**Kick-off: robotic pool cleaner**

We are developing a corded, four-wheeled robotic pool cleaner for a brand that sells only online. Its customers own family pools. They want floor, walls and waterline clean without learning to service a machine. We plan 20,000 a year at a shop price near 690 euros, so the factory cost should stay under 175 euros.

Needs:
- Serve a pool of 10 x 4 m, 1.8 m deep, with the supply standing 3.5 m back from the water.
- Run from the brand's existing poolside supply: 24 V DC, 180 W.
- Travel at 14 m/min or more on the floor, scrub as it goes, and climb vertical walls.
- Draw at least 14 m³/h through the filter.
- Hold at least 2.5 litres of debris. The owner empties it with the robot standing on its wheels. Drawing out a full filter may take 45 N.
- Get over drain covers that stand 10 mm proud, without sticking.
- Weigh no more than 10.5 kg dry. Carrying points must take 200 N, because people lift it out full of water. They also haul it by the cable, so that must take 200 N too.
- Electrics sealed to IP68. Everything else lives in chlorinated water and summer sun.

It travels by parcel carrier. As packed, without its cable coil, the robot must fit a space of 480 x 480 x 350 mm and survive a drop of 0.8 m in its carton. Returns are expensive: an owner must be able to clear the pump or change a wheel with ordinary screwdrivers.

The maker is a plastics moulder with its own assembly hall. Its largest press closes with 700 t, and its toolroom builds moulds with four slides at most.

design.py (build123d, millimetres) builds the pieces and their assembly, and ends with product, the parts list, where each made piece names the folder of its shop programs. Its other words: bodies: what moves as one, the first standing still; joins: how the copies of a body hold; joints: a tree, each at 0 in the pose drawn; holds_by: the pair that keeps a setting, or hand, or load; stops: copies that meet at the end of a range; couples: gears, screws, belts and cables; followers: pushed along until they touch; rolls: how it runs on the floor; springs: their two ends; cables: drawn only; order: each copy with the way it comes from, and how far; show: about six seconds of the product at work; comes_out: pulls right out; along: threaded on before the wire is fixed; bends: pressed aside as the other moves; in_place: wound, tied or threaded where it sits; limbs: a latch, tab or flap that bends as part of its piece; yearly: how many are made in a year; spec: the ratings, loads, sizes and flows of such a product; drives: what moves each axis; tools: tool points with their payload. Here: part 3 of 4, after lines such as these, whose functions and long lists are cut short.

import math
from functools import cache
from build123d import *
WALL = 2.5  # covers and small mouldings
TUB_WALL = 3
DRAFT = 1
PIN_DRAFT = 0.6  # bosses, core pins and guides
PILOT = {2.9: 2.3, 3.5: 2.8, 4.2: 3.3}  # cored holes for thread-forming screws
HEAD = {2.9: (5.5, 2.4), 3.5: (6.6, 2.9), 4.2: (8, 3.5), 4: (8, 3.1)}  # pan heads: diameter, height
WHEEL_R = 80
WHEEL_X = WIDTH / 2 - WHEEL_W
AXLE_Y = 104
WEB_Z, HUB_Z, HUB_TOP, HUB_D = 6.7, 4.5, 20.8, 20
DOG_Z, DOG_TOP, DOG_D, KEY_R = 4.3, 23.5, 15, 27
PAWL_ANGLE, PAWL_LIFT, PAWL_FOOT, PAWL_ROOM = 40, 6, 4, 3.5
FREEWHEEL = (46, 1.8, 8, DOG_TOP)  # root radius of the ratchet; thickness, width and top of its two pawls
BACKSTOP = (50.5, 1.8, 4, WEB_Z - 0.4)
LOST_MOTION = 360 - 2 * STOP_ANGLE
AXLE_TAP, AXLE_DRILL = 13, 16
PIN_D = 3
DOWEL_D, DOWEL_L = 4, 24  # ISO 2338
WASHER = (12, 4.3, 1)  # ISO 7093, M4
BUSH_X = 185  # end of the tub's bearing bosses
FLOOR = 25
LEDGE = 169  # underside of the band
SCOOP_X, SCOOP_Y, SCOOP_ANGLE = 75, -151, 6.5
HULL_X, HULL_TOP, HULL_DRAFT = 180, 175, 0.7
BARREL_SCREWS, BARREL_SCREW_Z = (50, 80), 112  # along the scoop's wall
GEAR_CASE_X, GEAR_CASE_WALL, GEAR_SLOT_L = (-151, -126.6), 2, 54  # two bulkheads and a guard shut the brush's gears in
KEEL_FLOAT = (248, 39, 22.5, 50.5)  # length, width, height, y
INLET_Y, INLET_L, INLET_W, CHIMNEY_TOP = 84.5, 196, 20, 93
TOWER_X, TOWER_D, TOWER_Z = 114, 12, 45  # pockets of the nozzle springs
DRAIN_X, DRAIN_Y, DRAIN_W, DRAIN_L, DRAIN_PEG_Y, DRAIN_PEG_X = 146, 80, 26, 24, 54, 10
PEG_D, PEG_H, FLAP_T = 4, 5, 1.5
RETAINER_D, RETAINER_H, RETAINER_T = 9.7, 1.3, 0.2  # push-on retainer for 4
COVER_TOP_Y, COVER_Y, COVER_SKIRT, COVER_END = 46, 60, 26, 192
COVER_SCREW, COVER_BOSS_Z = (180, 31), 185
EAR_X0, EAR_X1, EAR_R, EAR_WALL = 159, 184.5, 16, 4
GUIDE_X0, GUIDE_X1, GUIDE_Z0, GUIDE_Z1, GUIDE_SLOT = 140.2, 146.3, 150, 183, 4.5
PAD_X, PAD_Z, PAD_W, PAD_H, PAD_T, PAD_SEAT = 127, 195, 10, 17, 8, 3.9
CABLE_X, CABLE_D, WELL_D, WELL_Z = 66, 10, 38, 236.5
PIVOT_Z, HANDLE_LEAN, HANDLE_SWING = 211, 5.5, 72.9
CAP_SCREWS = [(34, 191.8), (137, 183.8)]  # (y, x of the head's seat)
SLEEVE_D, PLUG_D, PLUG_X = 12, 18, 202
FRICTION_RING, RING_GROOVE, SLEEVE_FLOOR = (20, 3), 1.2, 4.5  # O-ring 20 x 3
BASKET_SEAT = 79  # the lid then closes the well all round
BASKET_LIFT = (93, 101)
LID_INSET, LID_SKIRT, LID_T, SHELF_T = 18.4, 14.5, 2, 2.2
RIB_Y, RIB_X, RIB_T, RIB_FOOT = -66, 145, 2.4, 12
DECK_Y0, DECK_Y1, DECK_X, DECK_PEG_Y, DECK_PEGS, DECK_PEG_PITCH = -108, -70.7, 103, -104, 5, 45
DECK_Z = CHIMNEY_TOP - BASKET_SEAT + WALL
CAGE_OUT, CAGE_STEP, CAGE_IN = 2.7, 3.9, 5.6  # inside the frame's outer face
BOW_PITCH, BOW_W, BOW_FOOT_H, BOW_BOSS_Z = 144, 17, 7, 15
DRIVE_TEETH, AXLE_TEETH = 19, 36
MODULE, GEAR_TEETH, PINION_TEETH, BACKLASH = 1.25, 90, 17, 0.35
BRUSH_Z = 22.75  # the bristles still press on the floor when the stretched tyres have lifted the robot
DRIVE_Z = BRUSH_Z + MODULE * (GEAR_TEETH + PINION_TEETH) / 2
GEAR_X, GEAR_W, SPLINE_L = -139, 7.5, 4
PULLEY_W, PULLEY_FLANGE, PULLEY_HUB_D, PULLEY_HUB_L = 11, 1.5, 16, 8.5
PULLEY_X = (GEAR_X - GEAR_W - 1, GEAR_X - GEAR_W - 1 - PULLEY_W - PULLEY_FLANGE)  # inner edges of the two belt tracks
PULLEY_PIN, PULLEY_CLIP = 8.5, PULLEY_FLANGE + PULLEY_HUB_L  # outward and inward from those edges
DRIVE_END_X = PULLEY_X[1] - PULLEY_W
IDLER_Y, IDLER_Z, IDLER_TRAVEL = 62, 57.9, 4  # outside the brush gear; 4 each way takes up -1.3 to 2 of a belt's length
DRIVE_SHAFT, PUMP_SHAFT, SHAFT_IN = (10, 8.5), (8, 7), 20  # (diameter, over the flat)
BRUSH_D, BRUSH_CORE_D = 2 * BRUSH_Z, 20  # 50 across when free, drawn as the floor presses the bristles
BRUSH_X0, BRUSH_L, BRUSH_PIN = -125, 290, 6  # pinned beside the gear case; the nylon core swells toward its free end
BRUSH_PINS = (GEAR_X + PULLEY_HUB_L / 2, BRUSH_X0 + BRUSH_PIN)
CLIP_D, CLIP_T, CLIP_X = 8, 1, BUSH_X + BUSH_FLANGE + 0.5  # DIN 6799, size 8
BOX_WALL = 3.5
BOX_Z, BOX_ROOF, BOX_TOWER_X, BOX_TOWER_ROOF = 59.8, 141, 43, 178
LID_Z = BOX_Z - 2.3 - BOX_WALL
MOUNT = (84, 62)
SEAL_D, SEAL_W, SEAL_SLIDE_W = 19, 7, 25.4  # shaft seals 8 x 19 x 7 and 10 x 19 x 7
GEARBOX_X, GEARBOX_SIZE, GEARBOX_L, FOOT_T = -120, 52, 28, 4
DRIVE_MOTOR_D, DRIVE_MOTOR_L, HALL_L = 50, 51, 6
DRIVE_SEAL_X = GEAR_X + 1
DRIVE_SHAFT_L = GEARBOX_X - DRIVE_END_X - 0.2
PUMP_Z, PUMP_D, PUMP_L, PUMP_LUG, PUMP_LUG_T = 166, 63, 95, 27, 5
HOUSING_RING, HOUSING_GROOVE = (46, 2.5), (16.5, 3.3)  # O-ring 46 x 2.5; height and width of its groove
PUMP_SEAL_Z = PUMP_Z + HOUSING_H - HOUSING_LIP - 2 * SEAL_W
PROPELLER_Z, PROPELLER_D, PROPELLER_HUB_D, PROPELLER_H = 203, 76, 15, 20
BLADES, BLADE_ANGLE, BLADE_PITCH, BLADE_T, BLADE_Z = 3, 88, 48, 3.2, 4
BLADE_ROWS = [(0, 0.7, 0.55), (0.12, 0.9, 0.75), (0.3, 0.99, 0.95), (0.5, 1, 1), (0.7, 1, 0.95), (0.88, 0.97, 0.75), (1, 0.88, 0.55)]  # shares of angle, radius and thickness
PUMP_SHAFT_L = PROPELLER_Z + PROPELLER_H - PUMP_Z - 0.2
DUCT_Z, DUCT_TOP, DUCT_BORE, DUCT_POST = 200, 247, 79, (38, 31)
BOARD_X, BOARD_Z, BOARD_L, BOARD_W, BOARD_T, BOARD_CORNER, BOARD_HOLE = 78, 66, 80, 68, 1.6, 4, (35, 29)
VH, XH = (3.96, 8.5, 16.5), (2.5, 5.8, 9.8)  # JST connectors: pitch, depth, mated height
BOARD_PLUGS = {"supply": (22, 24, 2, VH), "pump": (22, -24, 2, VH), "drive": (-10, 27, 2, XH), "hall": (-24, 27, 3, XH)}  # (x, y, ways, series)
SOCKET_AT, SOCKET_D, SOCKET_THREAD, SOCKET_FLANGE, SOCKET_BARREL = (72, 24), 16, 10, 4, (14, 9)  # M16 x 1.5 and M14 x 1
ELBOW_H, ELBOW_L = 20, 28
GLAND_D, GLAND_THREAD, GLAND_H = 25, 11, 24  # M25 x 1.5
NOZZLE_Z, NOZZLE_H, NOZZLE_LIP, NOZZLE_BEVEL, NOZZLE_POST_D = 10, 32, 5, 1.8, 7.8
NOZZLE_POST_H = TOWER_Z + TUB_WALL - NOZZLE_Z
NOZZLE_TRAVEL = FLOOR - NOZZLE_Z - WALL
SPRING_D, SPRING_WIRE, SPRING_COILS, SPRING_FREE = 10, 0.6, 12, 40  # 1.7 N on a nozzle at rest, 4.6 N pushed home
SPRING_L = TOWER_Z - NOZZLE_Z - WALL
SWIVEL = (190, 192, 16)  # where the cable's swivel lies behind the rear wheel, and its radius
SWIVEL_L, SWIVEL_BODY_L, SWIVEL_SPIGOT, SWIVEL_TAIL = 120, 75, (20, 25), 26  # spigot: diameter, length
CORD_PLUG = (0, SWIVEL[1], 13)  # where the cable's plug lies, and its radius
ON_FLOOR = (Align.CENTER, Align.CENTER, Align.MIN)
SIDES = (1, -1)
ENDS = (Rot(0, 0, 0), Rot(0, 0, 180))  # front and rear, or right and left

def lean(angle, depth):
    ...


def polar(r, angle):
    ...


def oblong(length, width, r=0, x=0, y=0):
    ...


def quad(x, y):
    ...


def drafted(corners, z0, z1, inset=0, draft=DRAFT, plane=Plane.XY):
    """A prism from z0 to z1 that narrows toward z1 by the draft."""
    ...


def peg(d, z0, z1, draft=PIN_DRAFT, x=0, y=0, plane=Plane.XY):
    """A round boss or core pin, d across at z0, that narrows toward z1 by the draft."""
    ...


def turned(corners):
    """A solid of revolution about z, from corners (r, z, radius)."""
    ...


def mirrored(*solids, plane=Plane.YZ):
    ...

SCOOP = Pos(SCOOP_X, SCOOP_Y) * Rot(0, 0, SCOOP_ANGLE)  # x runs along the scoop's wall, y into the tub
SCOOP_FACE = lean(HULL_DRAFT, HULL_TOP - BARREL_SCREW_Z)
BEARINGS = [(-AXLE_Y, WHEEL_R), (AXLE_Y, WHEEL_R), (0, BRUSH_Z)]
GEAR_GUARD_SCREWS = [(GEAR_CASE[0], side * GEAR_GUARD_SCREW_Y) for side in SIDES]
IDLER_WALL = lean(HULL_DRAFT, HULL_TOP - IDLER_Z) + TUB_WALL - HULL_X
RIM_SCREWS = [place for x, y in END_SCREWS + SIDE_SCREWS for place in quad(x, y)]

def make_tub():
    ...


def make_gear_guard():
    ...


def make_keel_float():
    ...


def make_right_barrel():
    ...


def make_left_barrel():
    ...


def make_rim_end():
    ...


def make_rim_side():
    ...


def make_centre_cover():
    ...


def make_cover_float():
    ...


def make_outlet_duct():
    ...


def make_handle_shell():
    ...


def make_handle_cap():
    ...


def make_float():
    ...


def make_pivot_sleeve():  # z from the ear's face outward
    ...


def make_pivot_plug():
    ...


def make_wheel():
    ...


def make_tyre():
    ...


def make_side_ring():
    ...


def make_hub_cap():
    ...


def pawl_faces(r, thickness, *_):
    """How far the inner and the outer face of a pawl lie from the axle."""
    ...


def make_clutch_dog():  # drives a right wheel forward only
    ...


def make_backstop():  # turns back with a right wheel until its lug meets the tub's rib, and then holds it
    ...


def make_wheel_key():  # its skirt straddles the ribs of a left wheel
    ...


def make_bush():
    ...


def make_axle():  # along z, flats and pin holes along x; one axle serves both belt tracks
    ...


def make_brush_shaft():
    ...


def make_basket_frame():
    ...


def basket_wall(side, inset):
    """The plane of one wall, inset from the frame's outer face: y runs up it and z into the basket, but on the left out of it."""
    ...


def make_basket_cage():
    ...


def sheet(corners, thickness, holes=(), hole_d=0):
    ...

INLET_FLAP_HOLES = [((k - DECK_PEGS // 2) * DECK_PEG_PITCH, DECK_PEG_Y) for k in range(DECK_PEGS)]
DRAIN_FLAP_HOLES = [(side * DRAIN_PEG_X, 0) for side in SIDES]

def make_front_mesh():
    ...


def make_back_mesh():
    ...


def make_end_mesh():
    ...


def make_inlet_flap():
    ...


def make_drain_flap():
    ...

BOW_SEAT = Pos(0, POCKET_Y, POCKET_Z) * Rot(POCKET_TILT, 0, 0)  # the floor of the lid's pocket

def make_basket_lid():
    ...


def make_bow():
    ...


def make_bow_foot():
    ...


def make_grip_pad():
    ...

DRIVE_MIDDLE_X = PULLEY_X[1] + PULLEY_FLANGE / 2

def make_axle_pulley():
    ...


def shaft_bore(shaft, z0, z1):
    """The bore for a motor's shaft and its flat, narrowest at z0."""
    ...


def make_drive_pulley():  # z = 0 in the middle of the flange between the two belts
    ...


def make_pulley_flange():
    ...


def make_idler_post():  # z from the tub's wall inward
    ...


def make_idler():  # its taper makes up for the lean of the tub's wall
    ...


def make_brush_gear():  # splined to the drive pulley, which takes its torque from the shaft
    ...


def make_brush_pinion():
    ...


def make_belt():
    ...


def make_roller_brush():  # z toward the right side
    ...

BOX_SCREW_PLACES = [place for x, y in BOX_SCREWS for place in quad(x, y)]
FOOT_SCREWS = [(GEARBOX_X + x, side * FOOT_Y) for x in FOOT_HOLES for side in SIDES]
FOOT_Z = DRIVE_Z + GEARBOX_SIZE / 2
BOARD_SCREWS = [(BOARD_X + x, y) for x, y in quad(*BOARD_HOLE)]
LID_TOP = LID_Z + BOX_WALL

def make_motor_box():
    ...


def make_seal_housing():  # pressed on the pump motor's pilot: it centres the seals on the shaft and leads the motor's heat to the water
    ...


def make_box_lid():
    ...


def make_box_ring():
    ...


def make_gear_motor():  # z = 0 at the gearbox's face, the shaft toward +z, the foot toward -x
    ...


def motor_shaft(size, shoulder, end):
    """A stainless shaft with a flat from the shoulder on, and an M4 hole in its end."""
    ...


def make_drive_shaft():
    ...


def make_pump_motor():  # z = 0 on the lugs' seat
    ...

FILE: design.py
def make_pump_shaft():
    return motor_shaft(PUMP_SHAFT, PROPELLER_Z - PUMP_Z, PUMP_SHAFT_L)


def blade_sections(section):
    """Radial sections along a blade's helix; section gives the corners (r, z) from the tip's radius and the thickness."""
    wires = []
    for share, tip, thickness in BLADE_ROWS:
        z = BLADE_Z + BLADE_PITCH * BLADE_ANGLE * share / 360
        wires.append(Wire.make_polygon([(*polar(r, -BLADE_ANGLE * share), z + rise) for r, rise in section(tip * PROPELLER_D / 2, thickness * BLADE_T)]))
    return wires


def under_blade():
    """What lies between a blade's middle face and the pump."""
    inner = PROPELLER_HUB_D / 2 - 1
    return Solid.make_loft(blade_sections(lambda *_: [(inner, -30), (PROPELLER_D, -30), (PROPELLER_D, 0), (inner, 0)]))


def make_propeller():
    root = PROPELLER_HUB_D / 2 - 1.5
    blade = Solid.make_loft(blade_sections(lambda tip, t: [(root, -t / 2), (tip, -t / 3), (tip, t / 3), (root, t / 2)]))
    with BuildPart() as propeller:
        add(peg(PROPELLER_HUB_D, 0, PROPELLER_H))
        with PolarLocations(0, BLADES):
            add(blade)
            add(under_blade() & peg(PROPELLER_HUB_D + 0.1, 0, PROPELLER_H, -PIN_DRAFT))  # here the hub tapers the other way
        add(shaft_bore(PUMP_SHAFT, PROPELLER_H, 0), mode=Mode.SUBTRACT)
    return propeller.part


def make_board():
    with BuildPart() as board:
        add(sheet(oblong(BOARD_L, BOARD_W, BOARD_CORNER), BOARD_T, quad(*BOARD_HOLE), 3.2))
        with Locations(*[(x, y) for x, y, _, series in BOARD_PLUGS.values() if series == VH]):
            with GridLocations(VH[0], 0, 2, 1):
                Hole(0.85)  # pins of the power connectors
    return board.part


def make_nozzle():  # z = 0 under its flange; it hangs by the washers on its two posts
    mouth, ears = oblong(INLET_L, INLET_W, 4), oblong(2 * TOWER_X + 14, 14, 6.5)
    with BuildPart() as nozzle:
        add(drafted(mouth, 0, NOZZLE_H, -0.45, PIN_DRAFT))
        for plan, inset in ((mouth, -NOZZLE_LIP), (ears, 0)):
            add([drafted(plan, NOZZLE_BEVEL, WALL, inset), drafted(plan, NOZZLE_BEVEL, 0, inset, 60)])
        add(mirrored(peg(NOZZLE_POST_D, WALL, NOZZLE_POST_H, PIN_DRAFT, TOWER_X)))
        add(drafted(mouth, 0, NOZZLE_H, 1.45, PIN_DRAFT), mode=Mode.SUBTRACT)
        add(nozzle_pins() + mirrored(peg(PILOT[3.5], NOZZLE_POST_H, NOZZLE_POST_H - 14, PIN_DRAFT, TOWER_X)), mode=Mode.SUBTRACT)
    return nozzle.part


def nozzle_pins(grow=0):
    return mirrored(peg(3.6 + grow, 0, NOZZLE_POST_H - 16.5 + grow, PIN_DRAFT, TOWER_X))


def make_nozzle_spring():
    return tube(SPRING_D, SPRING_D - 2 * SPRING_WIRE, SPRING_L)


# Bought parts


def tube(outside, inside, length):
    with BuildPart() as ring:
        Cylinder(outside / 2, length, align=ON_FLOOR)
        Cylinder(inside / 2, length, align=ON_FLOOR, mode=Mode.SUBTRACT)
    return ring.part


def make_screw(d, length):
    """A cross-recessed pan head screw; all but the M4 form their own thread."""
    (head, height), (tip, point) = HEAD[d], (1.55, 0.48) if d == 4 else (0.1 * d, 0.8 * d)
    with BuildPart() as screw:
        add(turned([(0, -length, 0), (tip, -length, 0), (d / 2, point - length, 0), (d / 2, 0, 0), (head / 2, 0, 0), (head / 2, height, 0.5 * height), (0, height, 0)]))
        with Locations((0, 0, height)):
            with PolarLocations(0, 2, 0, 180):
                Box(0.55 * head, 0.14 * head, height, mode=Mode.SUBTRACT)
    return screw.part


def make_spring_pin(length):
    with BuildPart() as pin:
        add(tube(PIN_D, PIN_D - 1.2, length).moved(Pos(0, 0, -length / 2)))
        with Locations((PIN_D / 2, 0)):
            Box(PIN_D, 0.2, length, mode=Mode.SUBTRACT)
    return pin.part


def make_clip():
    with BuildPart() as clip:
        add(tube(2 * CLIP_D, CLIP_D, CLIP_T))
        add(drafted([(0, -3.3, 0), (3, -3.3, 0), (CLIP_D, -4.5, 0), (CLIP_D, 4.5, 0), (3, 3.3, 0), (0, 3.3, 0)], 0, CLIP_T, 0, 0), mode=Mode.SUBTRACT)
    return clip.part


def make_dowel():
    with BuildPart() as pin:
        Cylinder(DOWEL_D / 2, DOWEL_L, align=ON_FLOOR)
        chamfer(pin.edges().filter_by(GeomType.CIRCLE), 0.4)
    return pin.part


def make_retainer():  # its tongues bite into the peg
    r, bite = RETAINER_D / 2, PEG_D / 2 - 0.03
    with BuildPart() as retainer:
        add(turned([(r, 0, 0), (r, RETAINER_T, 0), (r - 1.5, RETAINER_T, 0), (bite, RETAINER_H, 0), (bite, RETAINER_H - RETAINER_T, 0), (r - 1.5, 0, 0)]))
        with PolarLocations(bite, 4):
            Box(2.4, 0.5, 3 * RETAINER_H, mode=Mode.SUBTRACT)
    return retainer.part


def make_o_ring(bore, cord):
    with BuildPart() as ring:
        Torus((bore + cord) / 2, cord / 2)
    return ring.part


def make_shaft_seal(shaft):  # its open side at z = SEAL_W faces the water
    r, lip = SEAL_D / 2, shaft[0] / 2 - 0.1
    with BuildPart() as seal:
        add(turned([(lip + 0.1, 0, 0), (r - 0.5, 0, 0), (r, 0.6, 0), (r, SEAL_W, 0), (r - 1.5, SEAL_W, 0), (r - 1.5, 1.8, 0), (lip + 2, 1.8, 0), (lip + 2, SEAL_W - 1, 0), (lip + 0.8, SEAL_W - 1, 0), (lip, SEAL_W - 2.2, 0), (lip + 0.8, 1.5, 0)]))
    return seal.part


def hexagon(across, z0, z1):
    return drafted([(*polar(across / math.sqrt(3), 60 * k), 1) for k in range(6)], z0, z1, 0, 0)


def make_gland():  # z = 0 under the cover's wall; two screws draw its saddle on to the cable
    r = GLAND_D / 2
    with BuildPart() as gland:
        add([peg(GLAND_D, 0, GLAND_THREAD, 0), hexagon(29, 0, -5), peg(GLAND_D - 3, -5, -12, 0), drafted(oblong(15, 30, 3), -12, -GLAND_H, 0, 0)])
        with Locations(*[Pos(7.5, side * 10.5, 6 - GLAND_H) * Rot(0, 90, 0) for side in SIDES]):
            add(make_screw(3.5, 13))
        bore = CABLE_D / 2 + 0.05
        add(turned([(0, -GLAND_H, 0), (bore, -GLAND_H, 0), (bore, 2, 12), (r - 2, GLAND_THREAD + 1, 0), (0, GLAND_THREAD + 1, 0)]), mode=Mode.SUBTRACT)  # bell mouth
    return gland.part


def make_locknut(d, across):
    with BuildPart() as nut:
        add(hexagon(across, 0, 5))
        add(peg(d, 0, 5, 0), mode=Mode.SUBTRACT)
    return nut.part


def make_box_socket():  # z = 0 on the wall, where its gasket seals
    barrel, height = SOCKET_BARREL
    with BuildPart() as socket:
        add([peg(SOCKET_D, 0, -SOCKET_THREAD, 0), peg(SOCKET_D + 3, 0, 1, 0), hexagon(SOCKET_D + 3, 1, SOCKET_FLANGE), peg(barrel, SOCKET_FLANGE, SOCKET_FLANGE + height, 0)])
        with Locations(*[(0, side * 2.5, SOCKET_FLANGE + height) for side in SIDES], (4.5, 0, SOCKET_FLANGE + height)):  # two contacts and the key
            Cylinder(1, 10, mode=Mode.SUBTRACT)
    return socket.part


def make_box_plug():  # an elbow with a coupling nut, z = 0 on the socket's flange; the cable leaves toward +x
    barrel, height = SOCKET_BARREL
    with BuildPart() as plug:
        add([peg(barrel + 6, 0, height + 2, 0), turned([(0, height, 0), (8.5, height, 0), (8.5, ELBOW_H + 8.5, 6), (0, ELBOW_H + 8.5, 0)])])
        add(peg(15.5, 0, ELBOW_L, 3, 0, ELBOW_H, Plane.YZ))
        add(peg(barrel, 0, height, 0), mode=Mode.SUBTRACT)
    return plug.part


def swivel_half(r, length):
    """Corners of one half of the swivel, from the sleeve where its cable enters at z = 0."""
    return [(0, 0, 0), (CABLE_D / 2 + 1.5, 0, 1), (CABLE_D, SWIVEL_TAIL, 0), (r, SWIVEL_TAIL + 4, 2), (r, length, 1)]


def make_swivel_body():  # on the robot's end of the cable
    bore, floor = SWIVEL_SPIGOT[0] / 2 + 0.05, SWIVEL_BODY_L - SWIVEL_SPIGOT[1]
    with BuildPart() as body:
        add(turned([*swivel_half(SWIVEL[2], SWIVEL_BODY_L), (bore, SWIVEL_BODY_L, 0), (bore, floor, 0), (0, floor, 0)]))
    return body.part


def make_swivel_rotor():  # on the cable from the poolside box
    spigot, shoulder = SWIVEL_SPIGOT[0] / 2, SWIVEL_L - SWIVEL_BODY_L - 0.1
    with BuildPart() as rotor:
        add(turned([*swivel_half(SWIVEL[2] - 3, shoulder), (spigot, shoulder, 0), (spigot, shoulder + SWIVEL_SPIGOT[1], 1), (0, shoulder + SWIVEL_SPIGOT[1], 0)]))
    return rotor.part


def make_cord_plug():  # the cable enters at z = 0
    r = CORD_PLUG[2]
    with BuildPart() as plug:
        add(turned([(0, 0, 0), (CABLE_D / 2 + 1.5, 0, 1), (r - 3, 26, 0), (r - 2, 48, 0), (r, 48, 1), (r, 66, 1), (r - 4, 66, 0), (r - 4, 54, 0), (0, 54, 0)]))
        add([peg(2.4, 54, 63, 0, side * 3.5) for side in SIDES] + [drafted(oblong(2, 3, y=r - 4), 54, 66, 0, 0)])  # pins and key
    return plug.part


def make_connector(ways, series):
    """A keyed header with its plug pushed home."""
    pitch, depth, height = series
    with BuildPart() as connector:
        Box(ways * pitch + 1, depth, 0.6 * height, align=ON_FLOOR)
        Box(ways * pitch, depth - 1.6, height, align=ON_FLOOR)
        with Locations((0, depth / 2, 0.3 * height)):
            Box(pitch, 2.4, 0.6 * height, align=ON_FLOOR)  # key and latch
    return connector.part


# Places

TO_RIGHT, TO_LEFT = Rot(0, 90, 0), Rot(0, 90, 0) * Rot(180, 0, 0)  # a piece's z along the shaft, its x downward
UPSIDE_DOWN = Rot(180, 0, 0)
AXLES = (-AXLE_Y, AXLE_Y)
WHEELS = [Pos(side * WHEEL_X, y, WHEEL_R) * way for side, way in ((-1, TO_LEFT), (1, TO_RIGHT)) for y in AXLES]  # left front, left rear, right front, right rear
BELTS = [Pos(x - PULLEY_W / 2, 0, DRIVE_Z) * end * Plane.YZ.location for x, end in zip(PULLEY_X, reversed(ENDS))]
IDLERS = [Pos(IDLER_WALL, -side * IDLER_Y, IDLER_Z) * Rot(0, 90 - HULL_DRAFT, 0) for side in SIDES]
BASKETS = [Pos(0, 0, BASKET_SEAT + lift) * end for lift, end in zip(BASKET_LIFT, ENDS)]
INLET_FLAPS = [place * Pos(0, 0, DECK_Z) for place in BASKETS]
DRAIN_FLAPS = [end * Pos(side * DRAIN_X, DRAIN_PEG_Y, FLOOR - FLAP_T) for end in ENDS for side in SIDES]
RETAINERS = [place * Pos(*hole, FLAP_T) for place in INLET_FLAPS for hole in INLET_FLAP_HOLES] + [place * Pos(*hole) * UPSIDE_DOWN for place in DRAIN_FLAPS for hole in DRAIN_FLAP_HOLES]
HANDLE = Pos(0, 0, PIVOT_Z) * Rot(90 - HANDLE_LEAN, 0, 0)
HANDLE_ENDS = [HANDLE, HANDLE * Rot(0, 180, 0)]
EARS = [end * Pos(EAR_X1, 0, PIVOT_Z) * TO_RIGHT for end in ENDS]
NOZZLES = [end * Pos(0, -INLET_Y, NOZZLE_Z) for end in ENDS]
NOZZLE_POSTS = [place * Pos(side * TOWER_X, 0, NOZZLE_POST_H) for place in NOZZLES for side in SIDES]
IDLER_SEATS = [place * Pos(0, 0, -TUB_WALL) * UPSIDE_DOWN for place in IDLERS]
SOCKET = Pos(*SOCKET_AT, BOX_ROOF + BOX_WALL)
SWIVEL_END = (SWIVEL[0] - SWIVEL_L, *SWIVEL[1:])
PLUGS = {name: Pos(BOARD_X + x, y, BOARD_Z + BOARD_T) for name, (x, y, *_) in BOARD_PLUGS.items()}
SHAFT_ENDS = [place * Pos(0, 0, DOG_TOP) for place in WHEELS] + [Pos(DRIVE_END_X - PULLEY_FLANGE, 0, DRIVE_Z) * TO_LEFT, Pos(0, 0, PROPELLER_Z + PROPELLER_H)]
SCOOP_SCREWS = [SCOOP * Pos(along, SCOOP_FACE + TUB_WALL, BARREL_SCREW_Z) * Rot(-90, 0, 0) for along in BARREL_SCREWS]
SCOOP_SCREWS += [Pos(-place.position.X, *tuple(place.position)[1:]) * Rot(0, 0, -SCOOP_ANGLE) * Rot(-90, 0, 0) for place in SCOOP_SCREWS]

if __name__ == "__main__":
    tub, right_barrel, left_barrel, rim_end, rim_side = make_tub(), make_right_barrel(), make_left_barrel(), make_rim_end(), make_rim_side()
    centre_cover, outlet_duct, grip_pad, drain_flap = make_centre_cover(), make_outlet_duct(), make_grip_pad(), make_drain_flap()
    handle_shell, handle_cap, float_block, pivot_sleeve, pivot_plug = make_handle_shell(), make_handle_cap(), make_float(), make_pivot_sleeve(), make_pivot_plug()
    wheel, tyre, side_ring, hub_cap, wheel_key, clutch_dog = make_wheel(), make_tyre(), make_side_ring(), make_hub_cap(), make_wheel_key(), make_clutch_dog()
    axle, bush, axle_pulley, belt, backstop = make_axle(), make_bush(), make_axle_pulley(), make_belt(), make_backstop()
    idler, idler_post, gear_guard, seal_housing = make_idler(), make_idler_post(), make_gear_guard(), make_seal_housing()
    drive_pulley, pulley_flange, brush_gear = make_drive_pulley(), make_pulley_flange(), make_brush_gear()
    brush_shaft, brush_pinion, roller_brush = make_brush_shaft(), make_brush_pinion(), make_roller_brush()
    motor_box, box_lid, box_ring, board, propeller = make_motor_box(), make_box_lid(), make_box_ring(), make_board(), make_propeller()
    gear_motor, drive_shaft, pump_motor, pump_shaft = make_gear_motor(), make_drive_shaft(), make_pump_motor(), make_pump_shaft()
    nozzle, nozzle_spring, cover_float, keel_float = make_nozzle(), make_nozzle_spring(), make_cover_float(), make_keel_float()
    basket_frame, basket_cage, basket_lid, bow, bow_foot = make_basket_frame(), make_basket_cage(), make_basket_lid(), make_bow(), make_bow_foot()
    front_mesh, back_mesh, end_mesh, inlet_flap = make_front_mesh(), make_back_mesh(), make_end_mesh(), make_inlet_flap()
    drive_seal, pump_seal, friction_ring, housing_ring = make_shaft_seal(DRIVE_SHAFT), make_shaft_seal(PUMP_SHAFT), make_o_ring(*FRICTION_RING), make_o_ring(*HOUSING_RING)
    gland, gland_nut, cord_plug, retainer = make_gland(), make_locknut(GLAND_D, 30), make_cord_plug(), make_retainer()
    swivel_body, swivel_rotor = make_swivel_body(), make_swivel_rotor()
    box_socket, socket_nut, box_plug, dowel = make_box_socket(), make_locknut(SOCKET_D, 22), make_box_plug(), make_dowel()
    power_connector, drive_connector, hall_connector = make_connector(2, VH), make_connector(2, XH), make_connector(3, XH)

    hub_pin, brush_pin, clip, washer = make_spring_pin(PULLEY_HUB_D), make_spring_pin(BRUSH_CORE_D), make_clip(), tube(*WASHER)
    rim_screw, barrel_screw, cover_screw, duct_screw = make_screw(3.5, 22), make_screw(3.5, 13), make_screw(3.5, 19), make_screw(3.5, 13)
    box_screw, bow_screw, cap_screw, board_screw = make_screw(3.5, 16), make_screw(3.5, 25), make_screw(2.9, 9.5), make_screw(2.9, 9.5)
    mount_screw, pivot_screw, foot_screw, pump_screw = make_screw(4.2, 19), make_screw(4.2, 19), make_screw(4.2, 13), make_screw(4.2, 16)
    nozzle_screw, guard_screw, idler_screw, shaft_screw = make_screw(3.5, 13), make_screw(3.5, 13), make_screw(4.2, 22), make_screw(4, 10)

    assembly = Compound(children=[
        Location() * tub,  # Tub-1
        *[end * right_barrel for end in ENDS],  # Right barrel
        *[end * left_barrel for end in ENDS],  # Left barrel
        *[end * place * barrel_screw for end in ENDS for place in SCOOP_SCREWS],  # Barrel screw
        *[end * rim_end for end in ENDS],  # Rim end
        *[end * rim_side for end in ENDS],  # Rim side
        *[Pos(x, y, LEDGE + lean(DRAFT, max(abs(x) - 173, 0))) * UPSIDE_DOWN * rim_screw for x, y in RIM_SCREWS],  # Rim screw
        *[place * drain_flap for place in DRAIN_FLAPS],  # Drain flap
        *[place * nozzle for place in NOZZLES],  # Nozzle
        *[place * Pos(side * TOWER_X, 0, WALL) * nozzle_spring for place in NOZZLES for side in SIDES],  # Nozzle spring
        *[place * Pos(0, 0, WASHER[2]) * nozzle_screw for place in NOZZLE_POSTS],  # Nozzle screw
        *[end * Pos(0, KEEL_FLOAT[3], FLOOR + TUB_WALL) * keel_float for end in ENDS],  # Keel float
        Location() * motor_box,  # Motor box-1
        Location() * box_lid,  # Box lid-1
        Pos(0, 0, (LID_TOP + BOX_Z) / 2) * box_ring,  # Box ring-1
        *[Pos(x, y, LID_Z) * UPSIDE_DOWN * box_screw for x, y in BOX_SCREW_PLACES],  # Box screw
        *[Pos(x, y, LID_TOP) * mount_screw for x, y in quad(*MOUNT)],  # Mount screw
        Pos(BOARD_X, 0, BOARD_Z) * board,  # Board-1
        *[Pos(x, y, BOARD_Z + BOARD_T) * board_screw for x, y in BOARD_SCREWS],  # Board screw
        *[PLUGS[name] * power_connector for name in ("supply", "pump")],  # Power connector
        PLUGS["drive"] * drive_connector,  # Drive connector-1
        PLUGS["hall"] * hall_connector,  # Hall connector-1
        Pos(GEARBOX_X, 0, DRIVE_Z) * TO_LEFT * gear_motor,  # Gear motor-1
        Pos(GEARBOX_X, 0, DRIVE_Z) * TO_LEFT * drive_shaft,  # Drive shaft-1
        *[Pos(x, y, FOOT_Z) * UPSIDE_DOWN * foot_screw for x, y in FOOT_SCREWS],  # Foot screw
        Pos(0, 0, PUMP_Z) * pump_motor,  # Pump motor-1
        Pos(0, 0, PUMP_Z) * pump_shaft,  # Pump shaft-1
        *[Pos(x, y, PUMP_Z - PUMP_LUG_T) * UPSIDE_DOWN * pump_screw for x, y in quad(PUMP_LUG, PUMP_LUG)],  # Pump screw
        Pos(0, 0, PUMP_Z) * seal_housing,  # Seal housing-1
        Pos(0, 0, PUMP_Z + HOUSING_GROOVE[0]) * housing_ring,  # Housing ring-1
        *[Pos(DRIVE_SEAL_X + k * SEAL_W, 0, DRIVE_Z) * TO_LEFT * drive_seal for k in (2, 1)],  # Drive seal
        *[Pos(0, 0, PUMP_SEAL_Z + k * SEAL_W) * pump_seal for k in (1, 0)],  # Pump seal
        SOCKET * box_socket,  # Box socket-1
        SOCKET * Pos(0, 0, -BOX_WALL) * UPSIDE_DOWN * socket_nut,  # Socket nut-1
        SOCKET * Pos(0, 0, SOCKET_FLANGE) * box_plug,  # Box plug-1
        Pos(CABLE_X, 0, WELL_Z - WALL) * gland,  # Gland-1
        Pos(CABLE_X, 0, WELL_Z) * gland_nut,  # Gland nut-1
        Pos(0, 0, PROPELLER_Z) * propeller,  # Propeller-1
        Pos(0, 0, DUCT_Z) * outlet_duct,  # Outlet duct-1
        *[Pos(x, y, DUCT_Z + WALL) * duct_screw for x, y in quad(*DUCT_POST)],  # Duct screw
        Pos(GEAR_X, 0, DRIVE_Z) * TO_LEFT * brush_gear,  # Brush gear-1
        Pos(DRIVE_MIDDLE_X, 0, DRIVE_Z) * TO_LEFT * drive_pulley,  # Drive pulley-1
        Pos(DRIVE_END_X, 0, DRIVE_Z) * TO_LEFT * pulley_flange,  # Pulley flange-1
        *[place * belt for place in BELTS],  # Belt
        *[place * idler_post for place in IDLERS],  # Idler post
        *[place * Pos(0, 0, 0.2) * idler for place in IDLERS],  # Idler
        *[place * Pos(0, 0, WASHER[2]) * idler_screw for place in IDLER_SEATS],  # Idler screw
        *[Pos(0, y, WHEEL_R) * TO_RIGHT * axle for y in AXLES],  # Axle
        *[Pos(x, y, WHEEL_R) * TO_LEFT * axle_pulley for x, y in zip(PULLEY_X, AXLES)],  # Axle pulley
        *[Pos(x - PULLEY_PIN, y, WHEEL_R - DOWEL_L / 2) * dowel for x, y in zip(PULLEY_X, AXLES)],  # Dowel
        Pos(BRUSH_PINS[0], 0, BRUSH_Z) * hub_pin,  # Hub pin-1
        *[Pos(side * BUSH_X, y, z) * way * bush for side, way in ((-1, TO_LEFT), (1, TO_RIGHT)) for y, z in BEARINGS],  # Bush
        *[place * wheel for place in WHEELS],  # Wheel
        *[place * tyre for place in WHEELS],  # Tyre
        *[place * side_ring for place in WHEELS],  # Side ring
        *[place * Rot(0, 0, 90) * hub_cap for place in WHEELS],  # Hub cap
        *[place * wheel_key for place in WHEELS[:2]],  # Wheel key
        *[place * clutch_dog for place in WHEELS[2:]],  # Clutch dog
        *[place * backstop for place in WHEELS[2:]],  # Backstop
        *[place * washer for place in SHAFT_ENDS + NOZZLE_POSTS + IDLER_SEATS],  # Washer
        *[place * Pos(0, 0, WASHER[2]) * shaft_screw for place in SHAFT_ENDS],  # Shaft screw
        Pos(0, 0, BRUSH_Z) * TO_RIGHT * brush_shaft,  # Brush shaft-1
        Pos(GEAR_X, 0, BRUSH_Z) * TO_LEFT * brush_pinion,  # Brush pinion-1
        Pos(BRUSH_X0, 0, BRUSH_Z) * TO_RIGHT * roller_brush,  # Roller brush-1
        Pos(BRUSH_PINS[1], 0, BRUSH_Z) * brush_pin,  # Brush pin-1
        *[end * Pos(CLIP_X, 0, BRUSH_Z) * Rot(0, -90, 0) * Pos(0, 0, -CLIP_T) * clip for end in ENDS],  # Clip
        *[Pos(x + PULLEY_CLIP, y, WHEEL_R) * TO_RIGHT * clip for x, y in zip(PULLEY_X, AXLES)],  # Pulley clip
        Location() * gear_guard,  # Gear guard-1
        *[Pos(x, y, FLOOR - GEAR_CASE_WALL) * UPSIDE_DOWN * guard_screw for x, y in GEAR_GUARD_SCREWS],  # Guard screw
        Location() * centre_cover,  # Centre cover-1
        *[Pos(x, y, COVER_BOSS_Z + WALL + 2) * cover_screw for x, y in quad(*COVER_SCREW)],  # Cover screw
        *[end * Pos(side * PAD_X, lean(PIN_DRAFT, PAD_Z - GUIDE_Z0) + PAD_SEAT - COVER_Y, PAD_Z) * Rot(90 - PIN_DRAFT, 0, 0) * grip_pad for end in ENDS for side in SIDES],  # Grip pad
        Location() * cover_float,  # Cover float-1
        *[place * handle_shell for place in HANDLE_ENDS],  # Handle shell
        *[place * handle_cap for place in HANDLE_ENDS],  # Handle cap
        *[place * float_block for place in HANDLE_ENDS],  # Float
        *[place * Pos(seat, y) * Rot(0, -90, 0) * cap_screw for place in HANDLE_ENDS for y, seat in CAP_SCREWS],  # Cap screw
        *[place * Pos(0, 0, FRICTION_RING[1] / 2 - RING_GROOVE) * friction_ring for place in EARS],  # Friction ring
        *[place * pivot_sleeve for place in EARS],  # Pivot sleeve
        *[place * Pos(0, 0, SLEEVE_FLOOR) * pivot_screw for place in EARS],  # Pivot screw
        *[place * Pos(0, 0, PLUG_X - EAR_X1) * pivot_plug for place in EARS],  # Pivot plug
        *[place * basket_frame for place in BASKETS],  # Basket frame
        *[place * basket_cage for place in BASKETS],  # Basket cage
        *[place * basket_wall("front", CAGE_IN) * front_mesh for place in BASKETS],  # Front mesh
        *[place * basket_wall("back", CAGE_IN) * back_mesh for place in BASKETS],  # Back mesh
        *[place * basket_wall(side, CAGE_IN) * end_mesh for place in BASKETS for side in ("right", "left")],  # End mesh
        *[place * inlet_flap for place in INLET_FLAPS],  # Inlet flap
        *[place * retainer for place in RETAINERS],  # Retainer
        *[place * basket_lid for place in BASKETS],  # Basket lid
        *[place * BOW_SEAT * bow for place in BASKETS],  # Bow
        *[place * BOW_SEAT * Pos(side * BOW_PITCH / 2, 0) * bow_foot for place in BASKETS for side in SIDES],  # Bow foot
        *[place * BOW_SEAT * Pos(side * BOW_PITCH / 2, 0, -LID_T) * UPSIDE_DOWN * bow_screw for place in BASKETS for side in SIDES],  # Bow screw
        Pos(*SWIVEL) * Rot(0, -90, 0) * swivel_body,  # Swivel body-1
        Pos(*SWIVEL_END) * TO_RIGHT * swivel_rotor,  # Swivel rotor-1
        Pos(*CORD_PLUG) * Rot(0, -90, 0) * cord_plug,  # Cord plug-1
    ])


# Product

WHITE, BLUE, STEEL, CABLE_GREY = "#f3f3f5 plastic", "#14287d plastic", "stainless steel", "#8b8d8f rubber"
UP, DOWN, RIGHT, LEFT = [0, 0, 1], [0, 0, -1], [1, 0, 0], [-1, 0, 0]
DRIVE_MOTOR = "spur gear motor 52 mm, wound for 21 V, 60 rpm, 3 N m, 35 W, with Hall sensor"
PUMP_MOTOR = "brushed DC motor 63 mm, wound for 21 V, 2800 rpm, 0.3 N m, 120 W, with thermal cut-out"
GLAND = "nylon strain-relief gland M25 x 1.5 with screwed saddle clamp and bell mouth, for 10 mm cable"
CABLE_SWIVEL = "floating cable swivel with slip ring, 2 poles, 24 V 10 A, IP68, for 10 mm cable, bears a pull of 300 N"
BOX_CONNECTOR = "round connector M16, 2 pins, keyed, 24 V 10 A, IP68"


def copies(name, *numbers):
    return [f"{name}-{n}" for n in numbers]


def every(name, count):
    return copies(name, *range(1, count + 1))


def made(name, material, finish, **more):
    return {name: {"folder": name.lower().replace(" ", "_"), "material": material, "finish": finish, **more}}


def bought(name, what, material, finish, **more):
    return {name: {"bought": what, "material": material, "finish": finish, **more}}


def thread(d, pitch, start, end, male=False):
    return {"male": male, "d": d, "pitch": pitch, "from": [0, 0, start], "to": [0, 0, end]}


def put(names, way, travel):
    return {"put": [names] if isinstance(names, str) else names, "from": list(way), "travel": travel}


def hinge(name, on, at, axis, **more):
    return {"name": name, "type": "hinge", "on": on, "moves": name, "at": at, "axis": axis, **more}


def toward(place, z=1):
    """The way that a placed piece's z points."""
    return [round(z * v, 5) for v in place.z_axis.direction]


def flap_limb(name, n, place, root, axis, angle):
    """All of a rubber flap that lies beyond its root, and bends there."""
    at, way = (place * Pos(0, root, FLAP_T / 2)).position, place.x_axis.direction * axis[0]
    return {"name": f"{name.lower()} {n}", "of": f"{name}-{n}", "box": [[-110, root, -1], [110, root + 50, 3]], "at": list(at), "axis": [round(v) for v in way], "range": [0, angle]}


def pawl_limb(name, copy, place, size, side):
    """All of a pawl that lies beyond its root, and bends there toward the axle."""
    (inner, outer), (r, _, width, top) = pawl_faces(*size), size
    (x0, x1), (y0, y1) = sorted((side * (inner - 0.5), side * (outer + 0.5))), sorted((side * 1.5, side * r))
    at = (place * Pos(side * (inner + outer) / 2, side * 1.5, top - width / 2)).position
    return {"name": name, "of": copy, "box": [[x0, y0, top - width - 1], [x1, y1, top + 1]], "at": list(at), "axis": RIGHT, "range": [0, PAWL_LIFT]}


def wheel_pieces(n):
    return [f"{name}-{n}" for name in ("Wheel", "Tyre", "Side ring", "Hub cap")]


def basket_retainers(n):
    return copies("Retainer", *range((n - 1) * DECK_PEGS + 1, n * DECK_PEGS + 1))


def basket_pieces(n):
    singles = ("Basket frame", "Basket cage", "Front mesh", "Back mesh", "Inlet flap", "Basket lid", "Bow")
    return [f"{name}-{n}" for name in singles] + [f"{name}-{k}" for name in ("End mesh", "Bow foot", "Bow screw") for k in (2 * n - 1, 2 * n)] + basket_retainers(n)


def axle_steps(n):
    """The pulley slides on the axle, over the dowel, and its clip keeps it there."""
    pulley = f"Axle pulley-{n}"
    return [{"put": [pulley], "path": [[14, 0, 0], [0, 0, 160]]}, put(f"Axle-{n}", RIGHT, 420), {**put(f"Dowel-{n}", UP, 150), "aside": {pulley: [6, 0, 0]}}, put(f"Pulley clip-{n}", UP, 150)]


def wheel_steps(n):
    out, driver = toward(WHEELS[n - 1]), f"Wheel key-{n}" if n < 3 else f"Clutch dog-{n - 2}"
    return [
        {"group": f"wheel {n}", "steps": [{"put": [f"Wheel-{n}"]}, put(f"Tyre-{n}", out, 35), put(f"Side ring-{n}", out, 15)]},
        put(f"@wheel {n}", out, 40), put(driver, out, 35), put(f"Washer-{n}", out, 20), put(f"Shaft screw-{n}", out, 25), put(f"Hub cap-{n}", out, 20),
    ]


def basket_steps(n):
    place, pair = BASKETS[n - 1], (2 * n - 1, 2 * n)
    bow_up = toward(place * BOW_SEAT)
    panes = [(f"Front mesh-{n}", "front"), (f"Back mesh-{n}", "back"), (f"End mesh-{pair[0]}", "right"), (f"End mesh-{pair[1]}", "left")]
    laid = [{"put": [name], "path": [toward(place * basket_wall(side, CAGE_IN), -4 if side == "left" else 4), [0, 0, 160]]} for name, side in panes]
    return [
        {"group": f"cage {n}", "steps": [{"put": [f"Basket cage-{n}"]}, *laid]},
        {"group": f"lid {n}", "steps": [{"put": [f"Basket lid-{n}"]}, put(copies("Bow foot", *pair), bow_up, 40), put(f"Bow-{n}", bow_up, 50), put(copies("Bow screw", *pair), [-v for v in bow_up], 40)]},
        {"group": f"basket {n}", "steps": [{"put": [f"Basket frame-{n}"]}, put(f"Inlet flap-{n}", UP, 160), put(basket_retainers(n), UP, 160), put(f"@cage {n}", UP, 170), put(f"@lid {n}", UP, 60)]},
        put(f"@basket {n}", UP, 120),
    ]


def lead(plug, way, d, finish, *points):
    """A wire from its motor or the socket, which runs through its loop and drops into one way of a plug."""
    x, y, ways, (pitch, _, height) = BOARD_PLUGS[plug]
    end = [BOARD_X + x + (way - (ways - 1) / 2) * pitch, y, BOARD_Z + BOARD_T + height]
    beside = lambda heading: Vector(-heading[2], 0, math.hypot(*heading[:2])).normalized() * way * (d + 1)
    loop = [(Vector(at) + beside(heading), heading) for at, heading in LEAD_LOOPS[plug]]
    return {"d": d, "finish": finish, "through": [["chassis", list(at), list(heading)] for at, heading in (*points, *loop, (end, DOWN))]}


LEAD_LOOPS = {  # slack in the motor box, so that the leads can be plugged in while its lid is held off
    "supply": [((72, 2, 114), (0, -1, 0)), ((90, -18, 114), RIGHT), ((104, 0, 112), (0, 1, -0.3))],
    "pump": [((52, -15, 116), (0.5, -0.6, 0.6)), ((78, -32, 131), RIGHT), ((99, -29, 108), (0, 0.15, -1))],
    "drive": [((34, 32, 106), (0.55, -0.1, 0.8)), ((53, 32, 122), RIGHT), ((67, 30, 103), (0.1, -0.1, -1))],
    "hall": [((30, 26, 86), (0.7, -0.6, 0.2)), ((50, 0, 91), (1, -0.3, 0.1)), ((60, 13, 91), (-0.25, 1, -0.1))],
}
POLES = ((0, "red plastic"), (1, "black plastic"))
SOCKET_END_Z = BOX_ROOF + BOX_WALL - SOCKET_THREAD
ELBOW_Z = BOX_ROOF + BOX_WALL + SOCKET_FLANGE + ELBOW_H
MOTOR_END_X = GEARBOX_X + GEARBOX_L + DRIVE_MOTOR_L
SLACK_WAY = [  # under the cover, which can be lifted to reach the plug
    ((SOCKET_AT[0] + ELBOW_L, SOCKET_AT[1], ELBOW_Z), RIGHT), ((120, 25, ELBOW_Z - 1), (1, 0, -0.1)), ((153, -8, ELBOW_Z - 4), (0, -1, 0)), ((120, -41, ELBOW_Z - 2), (-1, 0, 0.08)),
    ((94, -29, ELBOW_Z + 2), (-0.68, 0.7, 0.2)), ((CABLE_X, 0, WELL_Z - WALL - GLAND_H), UP),
]
CABLE_WAY = SLACK_WAY + [
    ((CABLE_X, 0, WELL_Z + 6), UP), ((104, 13, 277), (0.9, 0.43, 0)), ((152, 39, 277), (0.9, 0.42, -0.03)), ((200, 53, 272), (1, 0.1, -0.2)),
    ((251, 58, 246), (0.72, 0.2, -0.66)), ((298, 105, 140), (0.15, 0.45, -0.88)), ((286, 178, 38), (-0.55, 0.45, -0.7)), (SWIVEL, LEFT),
]
AXLE_NAMES, BASKET_NAMES, NOZZLE_NAMES, CLUTCH_NAMES, BACKSTOP_NAMES, IDLER_NAMES = (
    [f"{end} {what}" for end in ("front", "rear")] for what in ("axle", "basket", "nozzle", "right wheel", "backstop", "idler")
)
PAWLS = [  # (limb, the wheel that it rides on)
    (pawl_limb(f"{piece.lower()} {n} pawl {k}", f"{piece}-{n}", WHEELS[n + 1], size, side), f"Wheel-{n + 2}")
    for piece, size in (("Clutch dog", FREEWHEEL), ("Backstop", BACKSTOP)) for n in (1, 2) for k, side in enumerate(SIDES, 1)
]
DRAIN_RETAINERS = copies("Retainer", *range(2 * DECK_PEGS + 1, len(RETAINERS) + 1))
BELT_RATIO = AXLE_TEETH / DRIVE_TEETH
SHOWN_TURN = 290
SEATED = {name: -lift for name, lift in zip(BASKET_NAMES, BASKET_LIFT)}
HANDLE_RANGE = [HANDLE_LEAN - HANDLE_SWING, HANDLE_LEAN + HANDLE_SWING]

product = {
    "name": "Four-wheeled robotic pool cleaner",
    "yearly": 20000,
    "pieces": {
        **made("Tub", "ASA", WHITE),
        **made("Right barrel", "ASA", WHITE),
        **made("Left barrel", "ASA", WHITE),
        **made("Rim end", "ASA", WHITE),
        **made("Rim side", "ASA", WHITE),
        **made("Centre cover", "ASA", WHITE),
        **made("Outlet duct", "ASA", WHITE),
        **made("Grip pad", "foam", "light grey foam"),
        **made("Cover float", "foam", "white foam"),
        **made("Keel float", "foam", "white foam"),
        **made("Gear guard", "ASA", WHITE),
        **made("Drain flap", "rubber EPDM", "black rubber"),
        **made("Nozzle", "PP", WHITE),
        **made("Nozzle spring", "stainless steel 304", STEEL),
        **made("Handle shell", "ASA", WHITE),
        **made("Handle cap", "ASA", BLUE),
        **made("Float", "foam", "white foam"),
        **made("Pivot sleeve", "acetal (POM)", WHITE),
        **made("Pivot plug", "TPE", BLUE),
        **made("Wheel", "ASA", WHITE),
        **made("Tyre", "rubber EPDM", "#8e9092 rubber"),
        **made("Side ring", "rubber EPDM", "black rubber"),
        **made("Hub cap", "ASA", WHITE),
        **made("Wheel key", "acetal (POM)", WHITE),
        **made("Clutch dog", "acetal (POM)", WHITE),
        **made("Backstop", "acetal (POM)", WHITE),
        **made("Idler", "acetal (POM)", WHITE),
        **made("Idler post", "ASA", WHITE),
        **made("Bush", "acetal (POM)", WHITE),
        **made("Axle", "stainless steel 316", STEEL),
        **made("Brush shaft", "stainless steel 316", STEEL),
        **made("Axle pulley", "acetal (POM)", WHITE),
        **made("Drive pulley", "acetal (POM)", WHITE),
        **made("Pulley flange", "acetal (POM)", WHITE),
        **made("Brush gear", "acetal (POM)", WHITE),
        **made("Brush pinion", "acetal (POM)", WHITE),
        **made("Motor box", "PP-GF30", "dark grey plastic"),
        **made("Box lid", "PP-GF30", "dark grey plastic"),
        **made("Seal housing", "aluminium 6061-T6", "anodised aluminium"),
        **made("Propeller", "PP-GF30", "black plastic"),
        **made("Board", "FR4", "green"),
        **made("Basket frame", "ASA", BLUE),
        **made("Basket cage", "ASA", WHITE),
        **made("Basket lid", "PC", "#8fb8dc clear plastic"),
        **made("Bow", "ASA", BLUE),
        **made("Bow foot", "ASA", WHITE),
        **made("Front mesh", "fabric", "#c4c7ca fabric"),
        **made("Back mesh", "fabric", "#c4c7ca fabric"),
        **made("End mesh", "fabric", "#c4c7ca fabric"),
        **made("Inlet flap", "rubber EPDM", "black rubber"),
        **bought("Gear motor", DRIVE_MOTOR, "steel", "zinc steel", grams=850),
        **bought("Drive shaft", DRIVE_MOTOR, "stainless steel 316", STEEL, grams=40, threads=[thread(4, 0.7, DRIVE_SHAFT_L, DRIVE_SHAFT_L - AXLE_TAP)]),
        **bought("Pump motor", PUMP_MOTOR, "steel", "black paint", grams=1250),
        **bought("Pump shaft", PUMP_MOTOR, "stainless steel 316", STEEL, grams=30, threads=[thread(4, 0.7, PUMP_SHAFT_L, PUMP_SHAFT_L - AXLE_TAP)]),
        **bought("Drive seal", "rotary shaft seal 10 x 19 x 7, twin lip, nbr, stainless spring", "rubber NBR", "black rubber", grams=3),
        **bought("Pump seal", "rotary shaft seal 8 x 19 x 7, twin lip, nbr, stainless spring", "rubber NBR", "black rubber", grams=3),  # with grease between the two
        **bought("Housing ring", "ORING 46x2.5", "rubber NBR", "black rubber"),
        **bought("Box ring", "sealing cord ring 203 x 3, NBR, laid in its groove", "rubber NBR", "black rubber"),  # a round O-ring, drawn as it lies in its oblong groove
        **bought("Friction ring", "ORING 20x3", "rubber EPDM", "black rubber"),
        **bought("Belt", "timing belt round-tooth 5 mm, 9 wide, endless, 350 long, 70 teeth", "rubber", "black rubber", grams=12, flexible=True),  # HTD 350-5M-9, aramid cords
        **bought("Roller brush", "tufted roller brush 50 x 290, soft nylon bristles 0.1 mm thick, 100 to a tuft, bore 10", "PA6", "#2b62b8 plastic", grams=105),
        **bought("Gland", GLAND, "PA6", "light grey plastic", grams=19, threads=[thread(GLAND_D, 1.5, 0, GLAND_THREAD, True)]),
        **bought("Gland nut", "nylon locknut M25 x 1.5", "PA6", "light grey plastic", grams=1.7, threads=[thread(GLAND_D, 1.5, 0, 5)]),
        **bought(
            "Box socket", BOX_CONNECTOR + ", panel socket with gasket", "PA6", "dark grey plastic", grams=8,
            threads=[thread(SOCKET_D, 1.5, 0, -SOCKET_THREAD, True), thread(SOCKET_BARREL[0], 1, SOCKET_FLANGE, SOCKET_FLANGE + SOCKET_BARREL[1], True)],
        ),
        **bought("Socket nut", "nylon locknut M16 x 1.5", "PA6", "dark grey plastic", grams=1.3, threads=[thread(SOCKET_D, 1.5, 0, 5)]),
        **bought("Box plug", BOX_CONNECTOR + ", elbow plug for 10 mm cable", "PA6", "dark grey plastic", grams=14, threads=[thread(SOCKET_BARREL[0], 1, 0, SOCKET_BARREL[1])]),
        **bought("Swivel body", CABLE_SWIVEL, "PP", "light grey plastic", grams=40),
        **bought("Swivel rotor", CABLE_SWIVEL, "PP", "light grey plastic", grams=20),
        **bought("Cord plug", "sealed cable plug, 2 pins, keyed, 24 V 10 A, IP68", "PA6", "dark grey plastic", grams=35),
        **bought("Power connector", "JST VH connector, 2 ways, 10 A", "PA6", WHITE, grams=1.5),
        **bought("Drive connector", "JST XH connector, 2 ways, 3 A", "PA6", WHITE, grams=0.5),
        **bought("Hall connector", "JST XH connector, 3 ways, 3 A", "PA6", WHITE, grams=0.6),
        **bought("Hub pin", "slotted spring pin ISO 8752 3 x 16, stainless", "stainless steel 304", STEEL, grams=0.6),
        **bought("Brush pin", "slotted spring pin ISO 8752 3 x 20, stainless", "stainless steel 304", STEEL, grams=0.7),
        **bought("Washer", "large washer ISO7093 M4, 12 x 1, stainless", "stainless steel 316", STEEL, grams=0.8),
        **bought("Clip", "DIN6799 8", "stainless steel 316", STEEL),
        **bought("Pulley clip", "DIN6799 8", "stainless steel 316", STEEL),
        **bought("Dowel", "ISO2338 4x24", "stainless steel 316", STEEL),
        **bought("Retainer", "push-on retaining clip for 4 mm pegs, stainless", "stainless steel 316", STEEL, grams=0.1, flexible=True),
        **bought("Shaft screw", "ISO7045 M4x10 with locking patch", "stainless steel 316", STEEL),
        **{
            f"{name} screw": {"bought": f"TAPPING {size}", "material": "stainless steel 316", "finish": STEEL}
            for name, size in (
                ("Rim", "3.5x22"), ("Barrel", "3.5x13"), ("Cover", "3.5x19"), ("Duct", "3.5x13"), ("Box", "3.5x16"), ("Bow", "3.5x25"), ("Cap", "2.9x9.5"),
                ("Board", "2.9x9.5"), ("Mount", "4.2x19"), ("Pivot", "4.2x19"), ("Foot", "4.2x13"), ("Pump", "4.2x16"), ("Nozzle", "3.5x13"), ("Guard", "3.5x13"), ("Idler", "4.2x22"),
            )
        },
    },
    "bodies": {
        "chassis": ["Tub-1"],
        "drive": ["Drive shaft-1", "Brush gear-1", "Drive pulley-1", "Pulley flange-1", "Washer-5", "Shaft screw-5"],
        "pump": ["Pump shaft-1", "Propeller-1", "Washer-6", "Shaft screw-6"],
        "brush": ["Brush shaft-1", "Brush pinion-1", "Hub pin-1", "Roller brush-1", "Brush pin-1", "Clip-1", "Clip-2"],
        **{name: [f"{piece}-{n}" for piece in ("Axle", "Axle pulley", "Dowel", "Pulley clip", "Wheel key", "Clutch dog")] + wheel_pieces(n) + copies("Washer", n, n + 2) + copies("Shaft screw", n, n + 2) for n, name in enumerate(AXLE_NAMES, 1)},
        **{name: wheel_pieces(n) for n, name in enumerate(CLUTCH_NAMES, 3)},
        **{name: [f"{piece}-{n}"] for piece, names in (("Backstop", BACKSTOP_NAMES), ("Idler", IDLER_NAMES)) for n, name in enumerate(names, 1)},
        "cable swivel": ["Swivel rotor-1", "Cord plug-1"],
        "handle": every("Handle shell", 2) + every("Handle cap", 2) + every("Float", 2) + every("Cap screw", 4),
        **{name: basket_pieces(n) for n, name in enumerate(BASKET_NAMES, 1)},
        **{name: [f"Nozzle-{n}", *copies("Nozzle screw", 2 * n - 1, 2 * n), *copies("Washer", 2 * n + 5, 2 * n + 6)] for n, name in enumerate(NOZZLE_NAMES, 1)},
    },
    "joins": [
        *[[name, "Tub-1", "snap"] for name in every("Bush", 6)],
        *[[name, "Tub-1", "press"] for name in every("Drain flap", 4)],  # flaps are stretched over their pegs, tyres and rings over keys and a bead
        *[[name, "Tub-1", "clamp"] for name in DRAIN_RETAINERS],
        *[[name, f"Basket frame-{n}", "clamp"] for n in (1, 2) for name in basket_retainers(n)],
        *[[name, "Tub-1", "glue"] for name in every("Keel float", 2)],
        *[[name, "Motor box-1", "press"] for name in every("Drive seal", 2)],
        *[[name, "Seal housing-1", "press"] for name in every("Pump seal", 2) + ["Pump motor-1"]],
        *[[name, "Board-1", "solder"] for name in every("Power connector", 2) + ["Drive connector-1", "Hall connector-1"]],
        *[[name, "Centre cover-1", "glue"] for name in every("Grip pad", 4) + ["Cover float-1"]],
        *[[f"{name}-{n}", f"Wheel-{n}", how] for n in range(1, 5) for name, how in (("Tyre", "press"), ("Side ring", "press"), ("Hub cap", "snap"))],
        ["Hub pin-1", "Brush shaft-1", "press"], ["Brush pin-1", "Brush shaft-1", "press"],
        *[[f"Pulley clip-{n}", f"Axle-{n}", "snap"] for n in (1, 2)],
        *[[name, "Brush shaft-1", "snap"] for name in every("Clip", 2)],
        ["Handle shell-1", "Handle shell-2", "glue"],  # solvent cement in the lap
        *[[name, "Handle shell-1", "glue"] for name in every("Float", 2)],
        *[[f"Pivot plug-{n}", f"Pivot sleeve-{n}", "press"] for n in (1, 2)],
        *[[name, f"Basket cage-{n}", "glue"] for n in (1, 2) for name in basket_pieces(n) if "mesh" in name],
        *[[f"{name}-{n}", f"Basket frame-{n}", how] for n in (1, 2) for name, how in (("Inlet flap", "press"), ("Basket cage", "snap"), ("Basket lid", "snap"))],  # with its latch pulled forward, a lid swings up on its lugs and unhooks
    ],
    "joints": [
        hinge("drive", "chassis", [GEAR_X, 0, DRIVE_Z], RIGHT),
        hinge("pump", "chassis", [0, 0, PROPELLER_Z], UP),
        hinge("brush", "chassis", [0, 0, BRUSH_Z], RIGHT),
        *[hinge(name, "chassis", [0, y, WHEEL_R], RIGHT) for name, y in zip(AXLE_NAMES, AXLES)],
        *[hinge(name, axle_name, [WHEEL_X + HUB_TOP, y, WHEEL_R], RIGHT) for name, axle_name, y in zip(CLUTCH_NAMES, AXLE_NAMES, AXLES)],  # its pawls let it turn one way only
        *[hinge(name, "chassis", [WHEEL_X, y, WHEEL_R], RIGHT, range=[-LOST_MOTION, 0], holds_by="load") for name, y in zip(BACKSTOP_NAMES, AXLES)],
        *[hinge(name, "chassis", list(place.position), toward(place)) for name, place in zip(IDLER_NAMES, IDLERS)],
        hinge("cable swivel", "chassis", list(SWIVEL), RIGHT),  # the robot always turns the same way
        hinge("handle", "chassis", [0, 0, PIVOT_Z], RIGHT, range=HANDLE_RANGE, after=SEATED, holds_by=["Friction ring-1", "Handle shell-1"]),
        *[
            {"name": name, "type": "slide", "on": "chassis", "moves": name, "at": [0, side * RIB_Y, GUIDE_Z1], "axis": UP, "range": [SEATED[name], 30], "comes_out": True, "holds_by": [f"Grip pad-{2 * n - 1}", f"Basket frame-{n}"]}
            for n, name, side in zip((1, 2), BASKET_NAMES, SIDES)
        ],
        *[{"name": name, "type": "slide", "on": "chassis", "moves": name, "at": [0, -side * INLET_Y, FLOOR], "axis": UP, "range": [0, NOZZLE_TRAVEL]} for name, side in zip(NOZZLE_NAMES, SIDES)],
    ],
    "stops": [
        *[{"joint": name, "at": at, "between": [f"Backstop-{n}", "Tub-1"]} for n, name in enumerate(BACKSTOP_NAMES, 1) for at in (-LOST_MOTION, 0)],
        {"joint": "handle", "at": HANDLE_RANGE[0], "between": ["Handle shell-2", "Rim side-1"]},
        {"joint": "handle", "at": HANDLE_RANGE[1], "between": ["Handle shell-1", "Rim side-1"]},
        *[{"joint": name, "at": SEATED[name], "between": [f"Basket frame-{n}", "Tub-1"]} for n, name in enumerate(BASKET_NAMES, 1)],
        *[{"joint": name, "at": at, "between": [copy, "Tub-1"]} for n, name in enumerate(NOZZLE_NAMES, 1) for at, copy in ((0, f"Washer-{2 * n + 6}"), (NOZZLE_TRAVEL, f"Nozzle-{n}"))],
    ],
    "couples": [
        *[{"follows": name, "drive": "drive", "ratio": 1 / BELT_RATIO, "between": [f"Axle pulley-{n}", "Drive pulley-1"], "belt": f"Belt-{n}"} for n, name in enumerate(AXLE_NAMES, 1)],
        {"follows": "brush", "drive": "drive", "ratio": -GEAR_TEETH / PINION_TEETH, "between": ["Brush pinion-1", "Brush gear-1"]},
    ],
    "followers": [{"joint": limb["name"], "between": [limb["name"], wheel], "toward": -1} for limb, wheel in PAWLS],
    "rolls": {"along": [0, -1, 0], "wheels": [[name, *copies("Tyre", n, n + 2)] for n, name in enumerate(AXLE_NAMES, 1)], "driven_by": "front axle"},
    # Forward, the drive turns all four wheels at 32 rpm, 16 m a minute, and the brush against them at 320 rpm.
    # In reverse the robot backs off straight for 470 mm, until the backstops hold the right wheels. The left ones run on and swing it
    # round, 72 degrees for each turn of theirs, until the gyro reads the new heading. The next 470 mm forward set the backstops again.
    # The pump moves 18 m3 an hour at 0.26 N m: 16 through the nozzles, and 2 through the gaps round the baskets.
    # Flooded, the robot weighs 3 N under water, and the jet, 2.4 m a second, presses it on with 12 N.
    # It climbs a wall at half speed, against 1 N of drag, for which its tyres need a friction of 0.4.
    "drives": [
        {"joint": "drive", "by": ["Gear motor-1", "Drive shaft-1"], "rated": 3, "peak": 3.5, "speed": 360},  # held to 1.9 A, and stopped when the Hall sensor tells a jam
        {"joint": "pump", "by": ["Pump motor-1", "Pump shaft-1"], "rated": 0.3, "peak": 0.32, "speed": 16800},  # started softly, before the drive, and held to 6 A
    ],
    "tools": [{"on": f"Basket frame-{n}", "at": [0, -side * INLET_Y, BASKET_SEAT + lift + DECK_Z], "payload_kg": 1} for n, side, lift in zip((1, 2), SIDES, BASKET_LIFT)],
    "limbs": [
        *[flap_limb("Inlet flap", n, place, DECK_PEG_Y + 5, RIGHT, 45) for n, place in enumerate(INLET_FLAPS, 1)],
        *[flap_limb("Drain flap", n, place, 6, LEFT, 18) for n, place in enumerate(DRAIN_FLAPS, 1)],
        *[limb for limb, _ in PAWLS],
    ],
    "bends": [[f"Grip pad-{n}", f"Basket {part}-{(n + 1) // 2}"] for n in range(1, 5) for part in ("frame", "cage")],
    "springs": [
        {"copy": f"Nozzle spring-{2 * n + k + 1}", "from": [name, [end * side * TOWER_X, -end * INLET_Y, NOZZLE_Z + WALL]], "to": ["chassis", [end * side * TOWER_X, -end * INLET_Y, TOWER_Z]]}
        for n, (name, end) in enumerate(zip(NOZZLE_NAMES, SIDES)) for k, side in enumerate(SIDES)
    ],
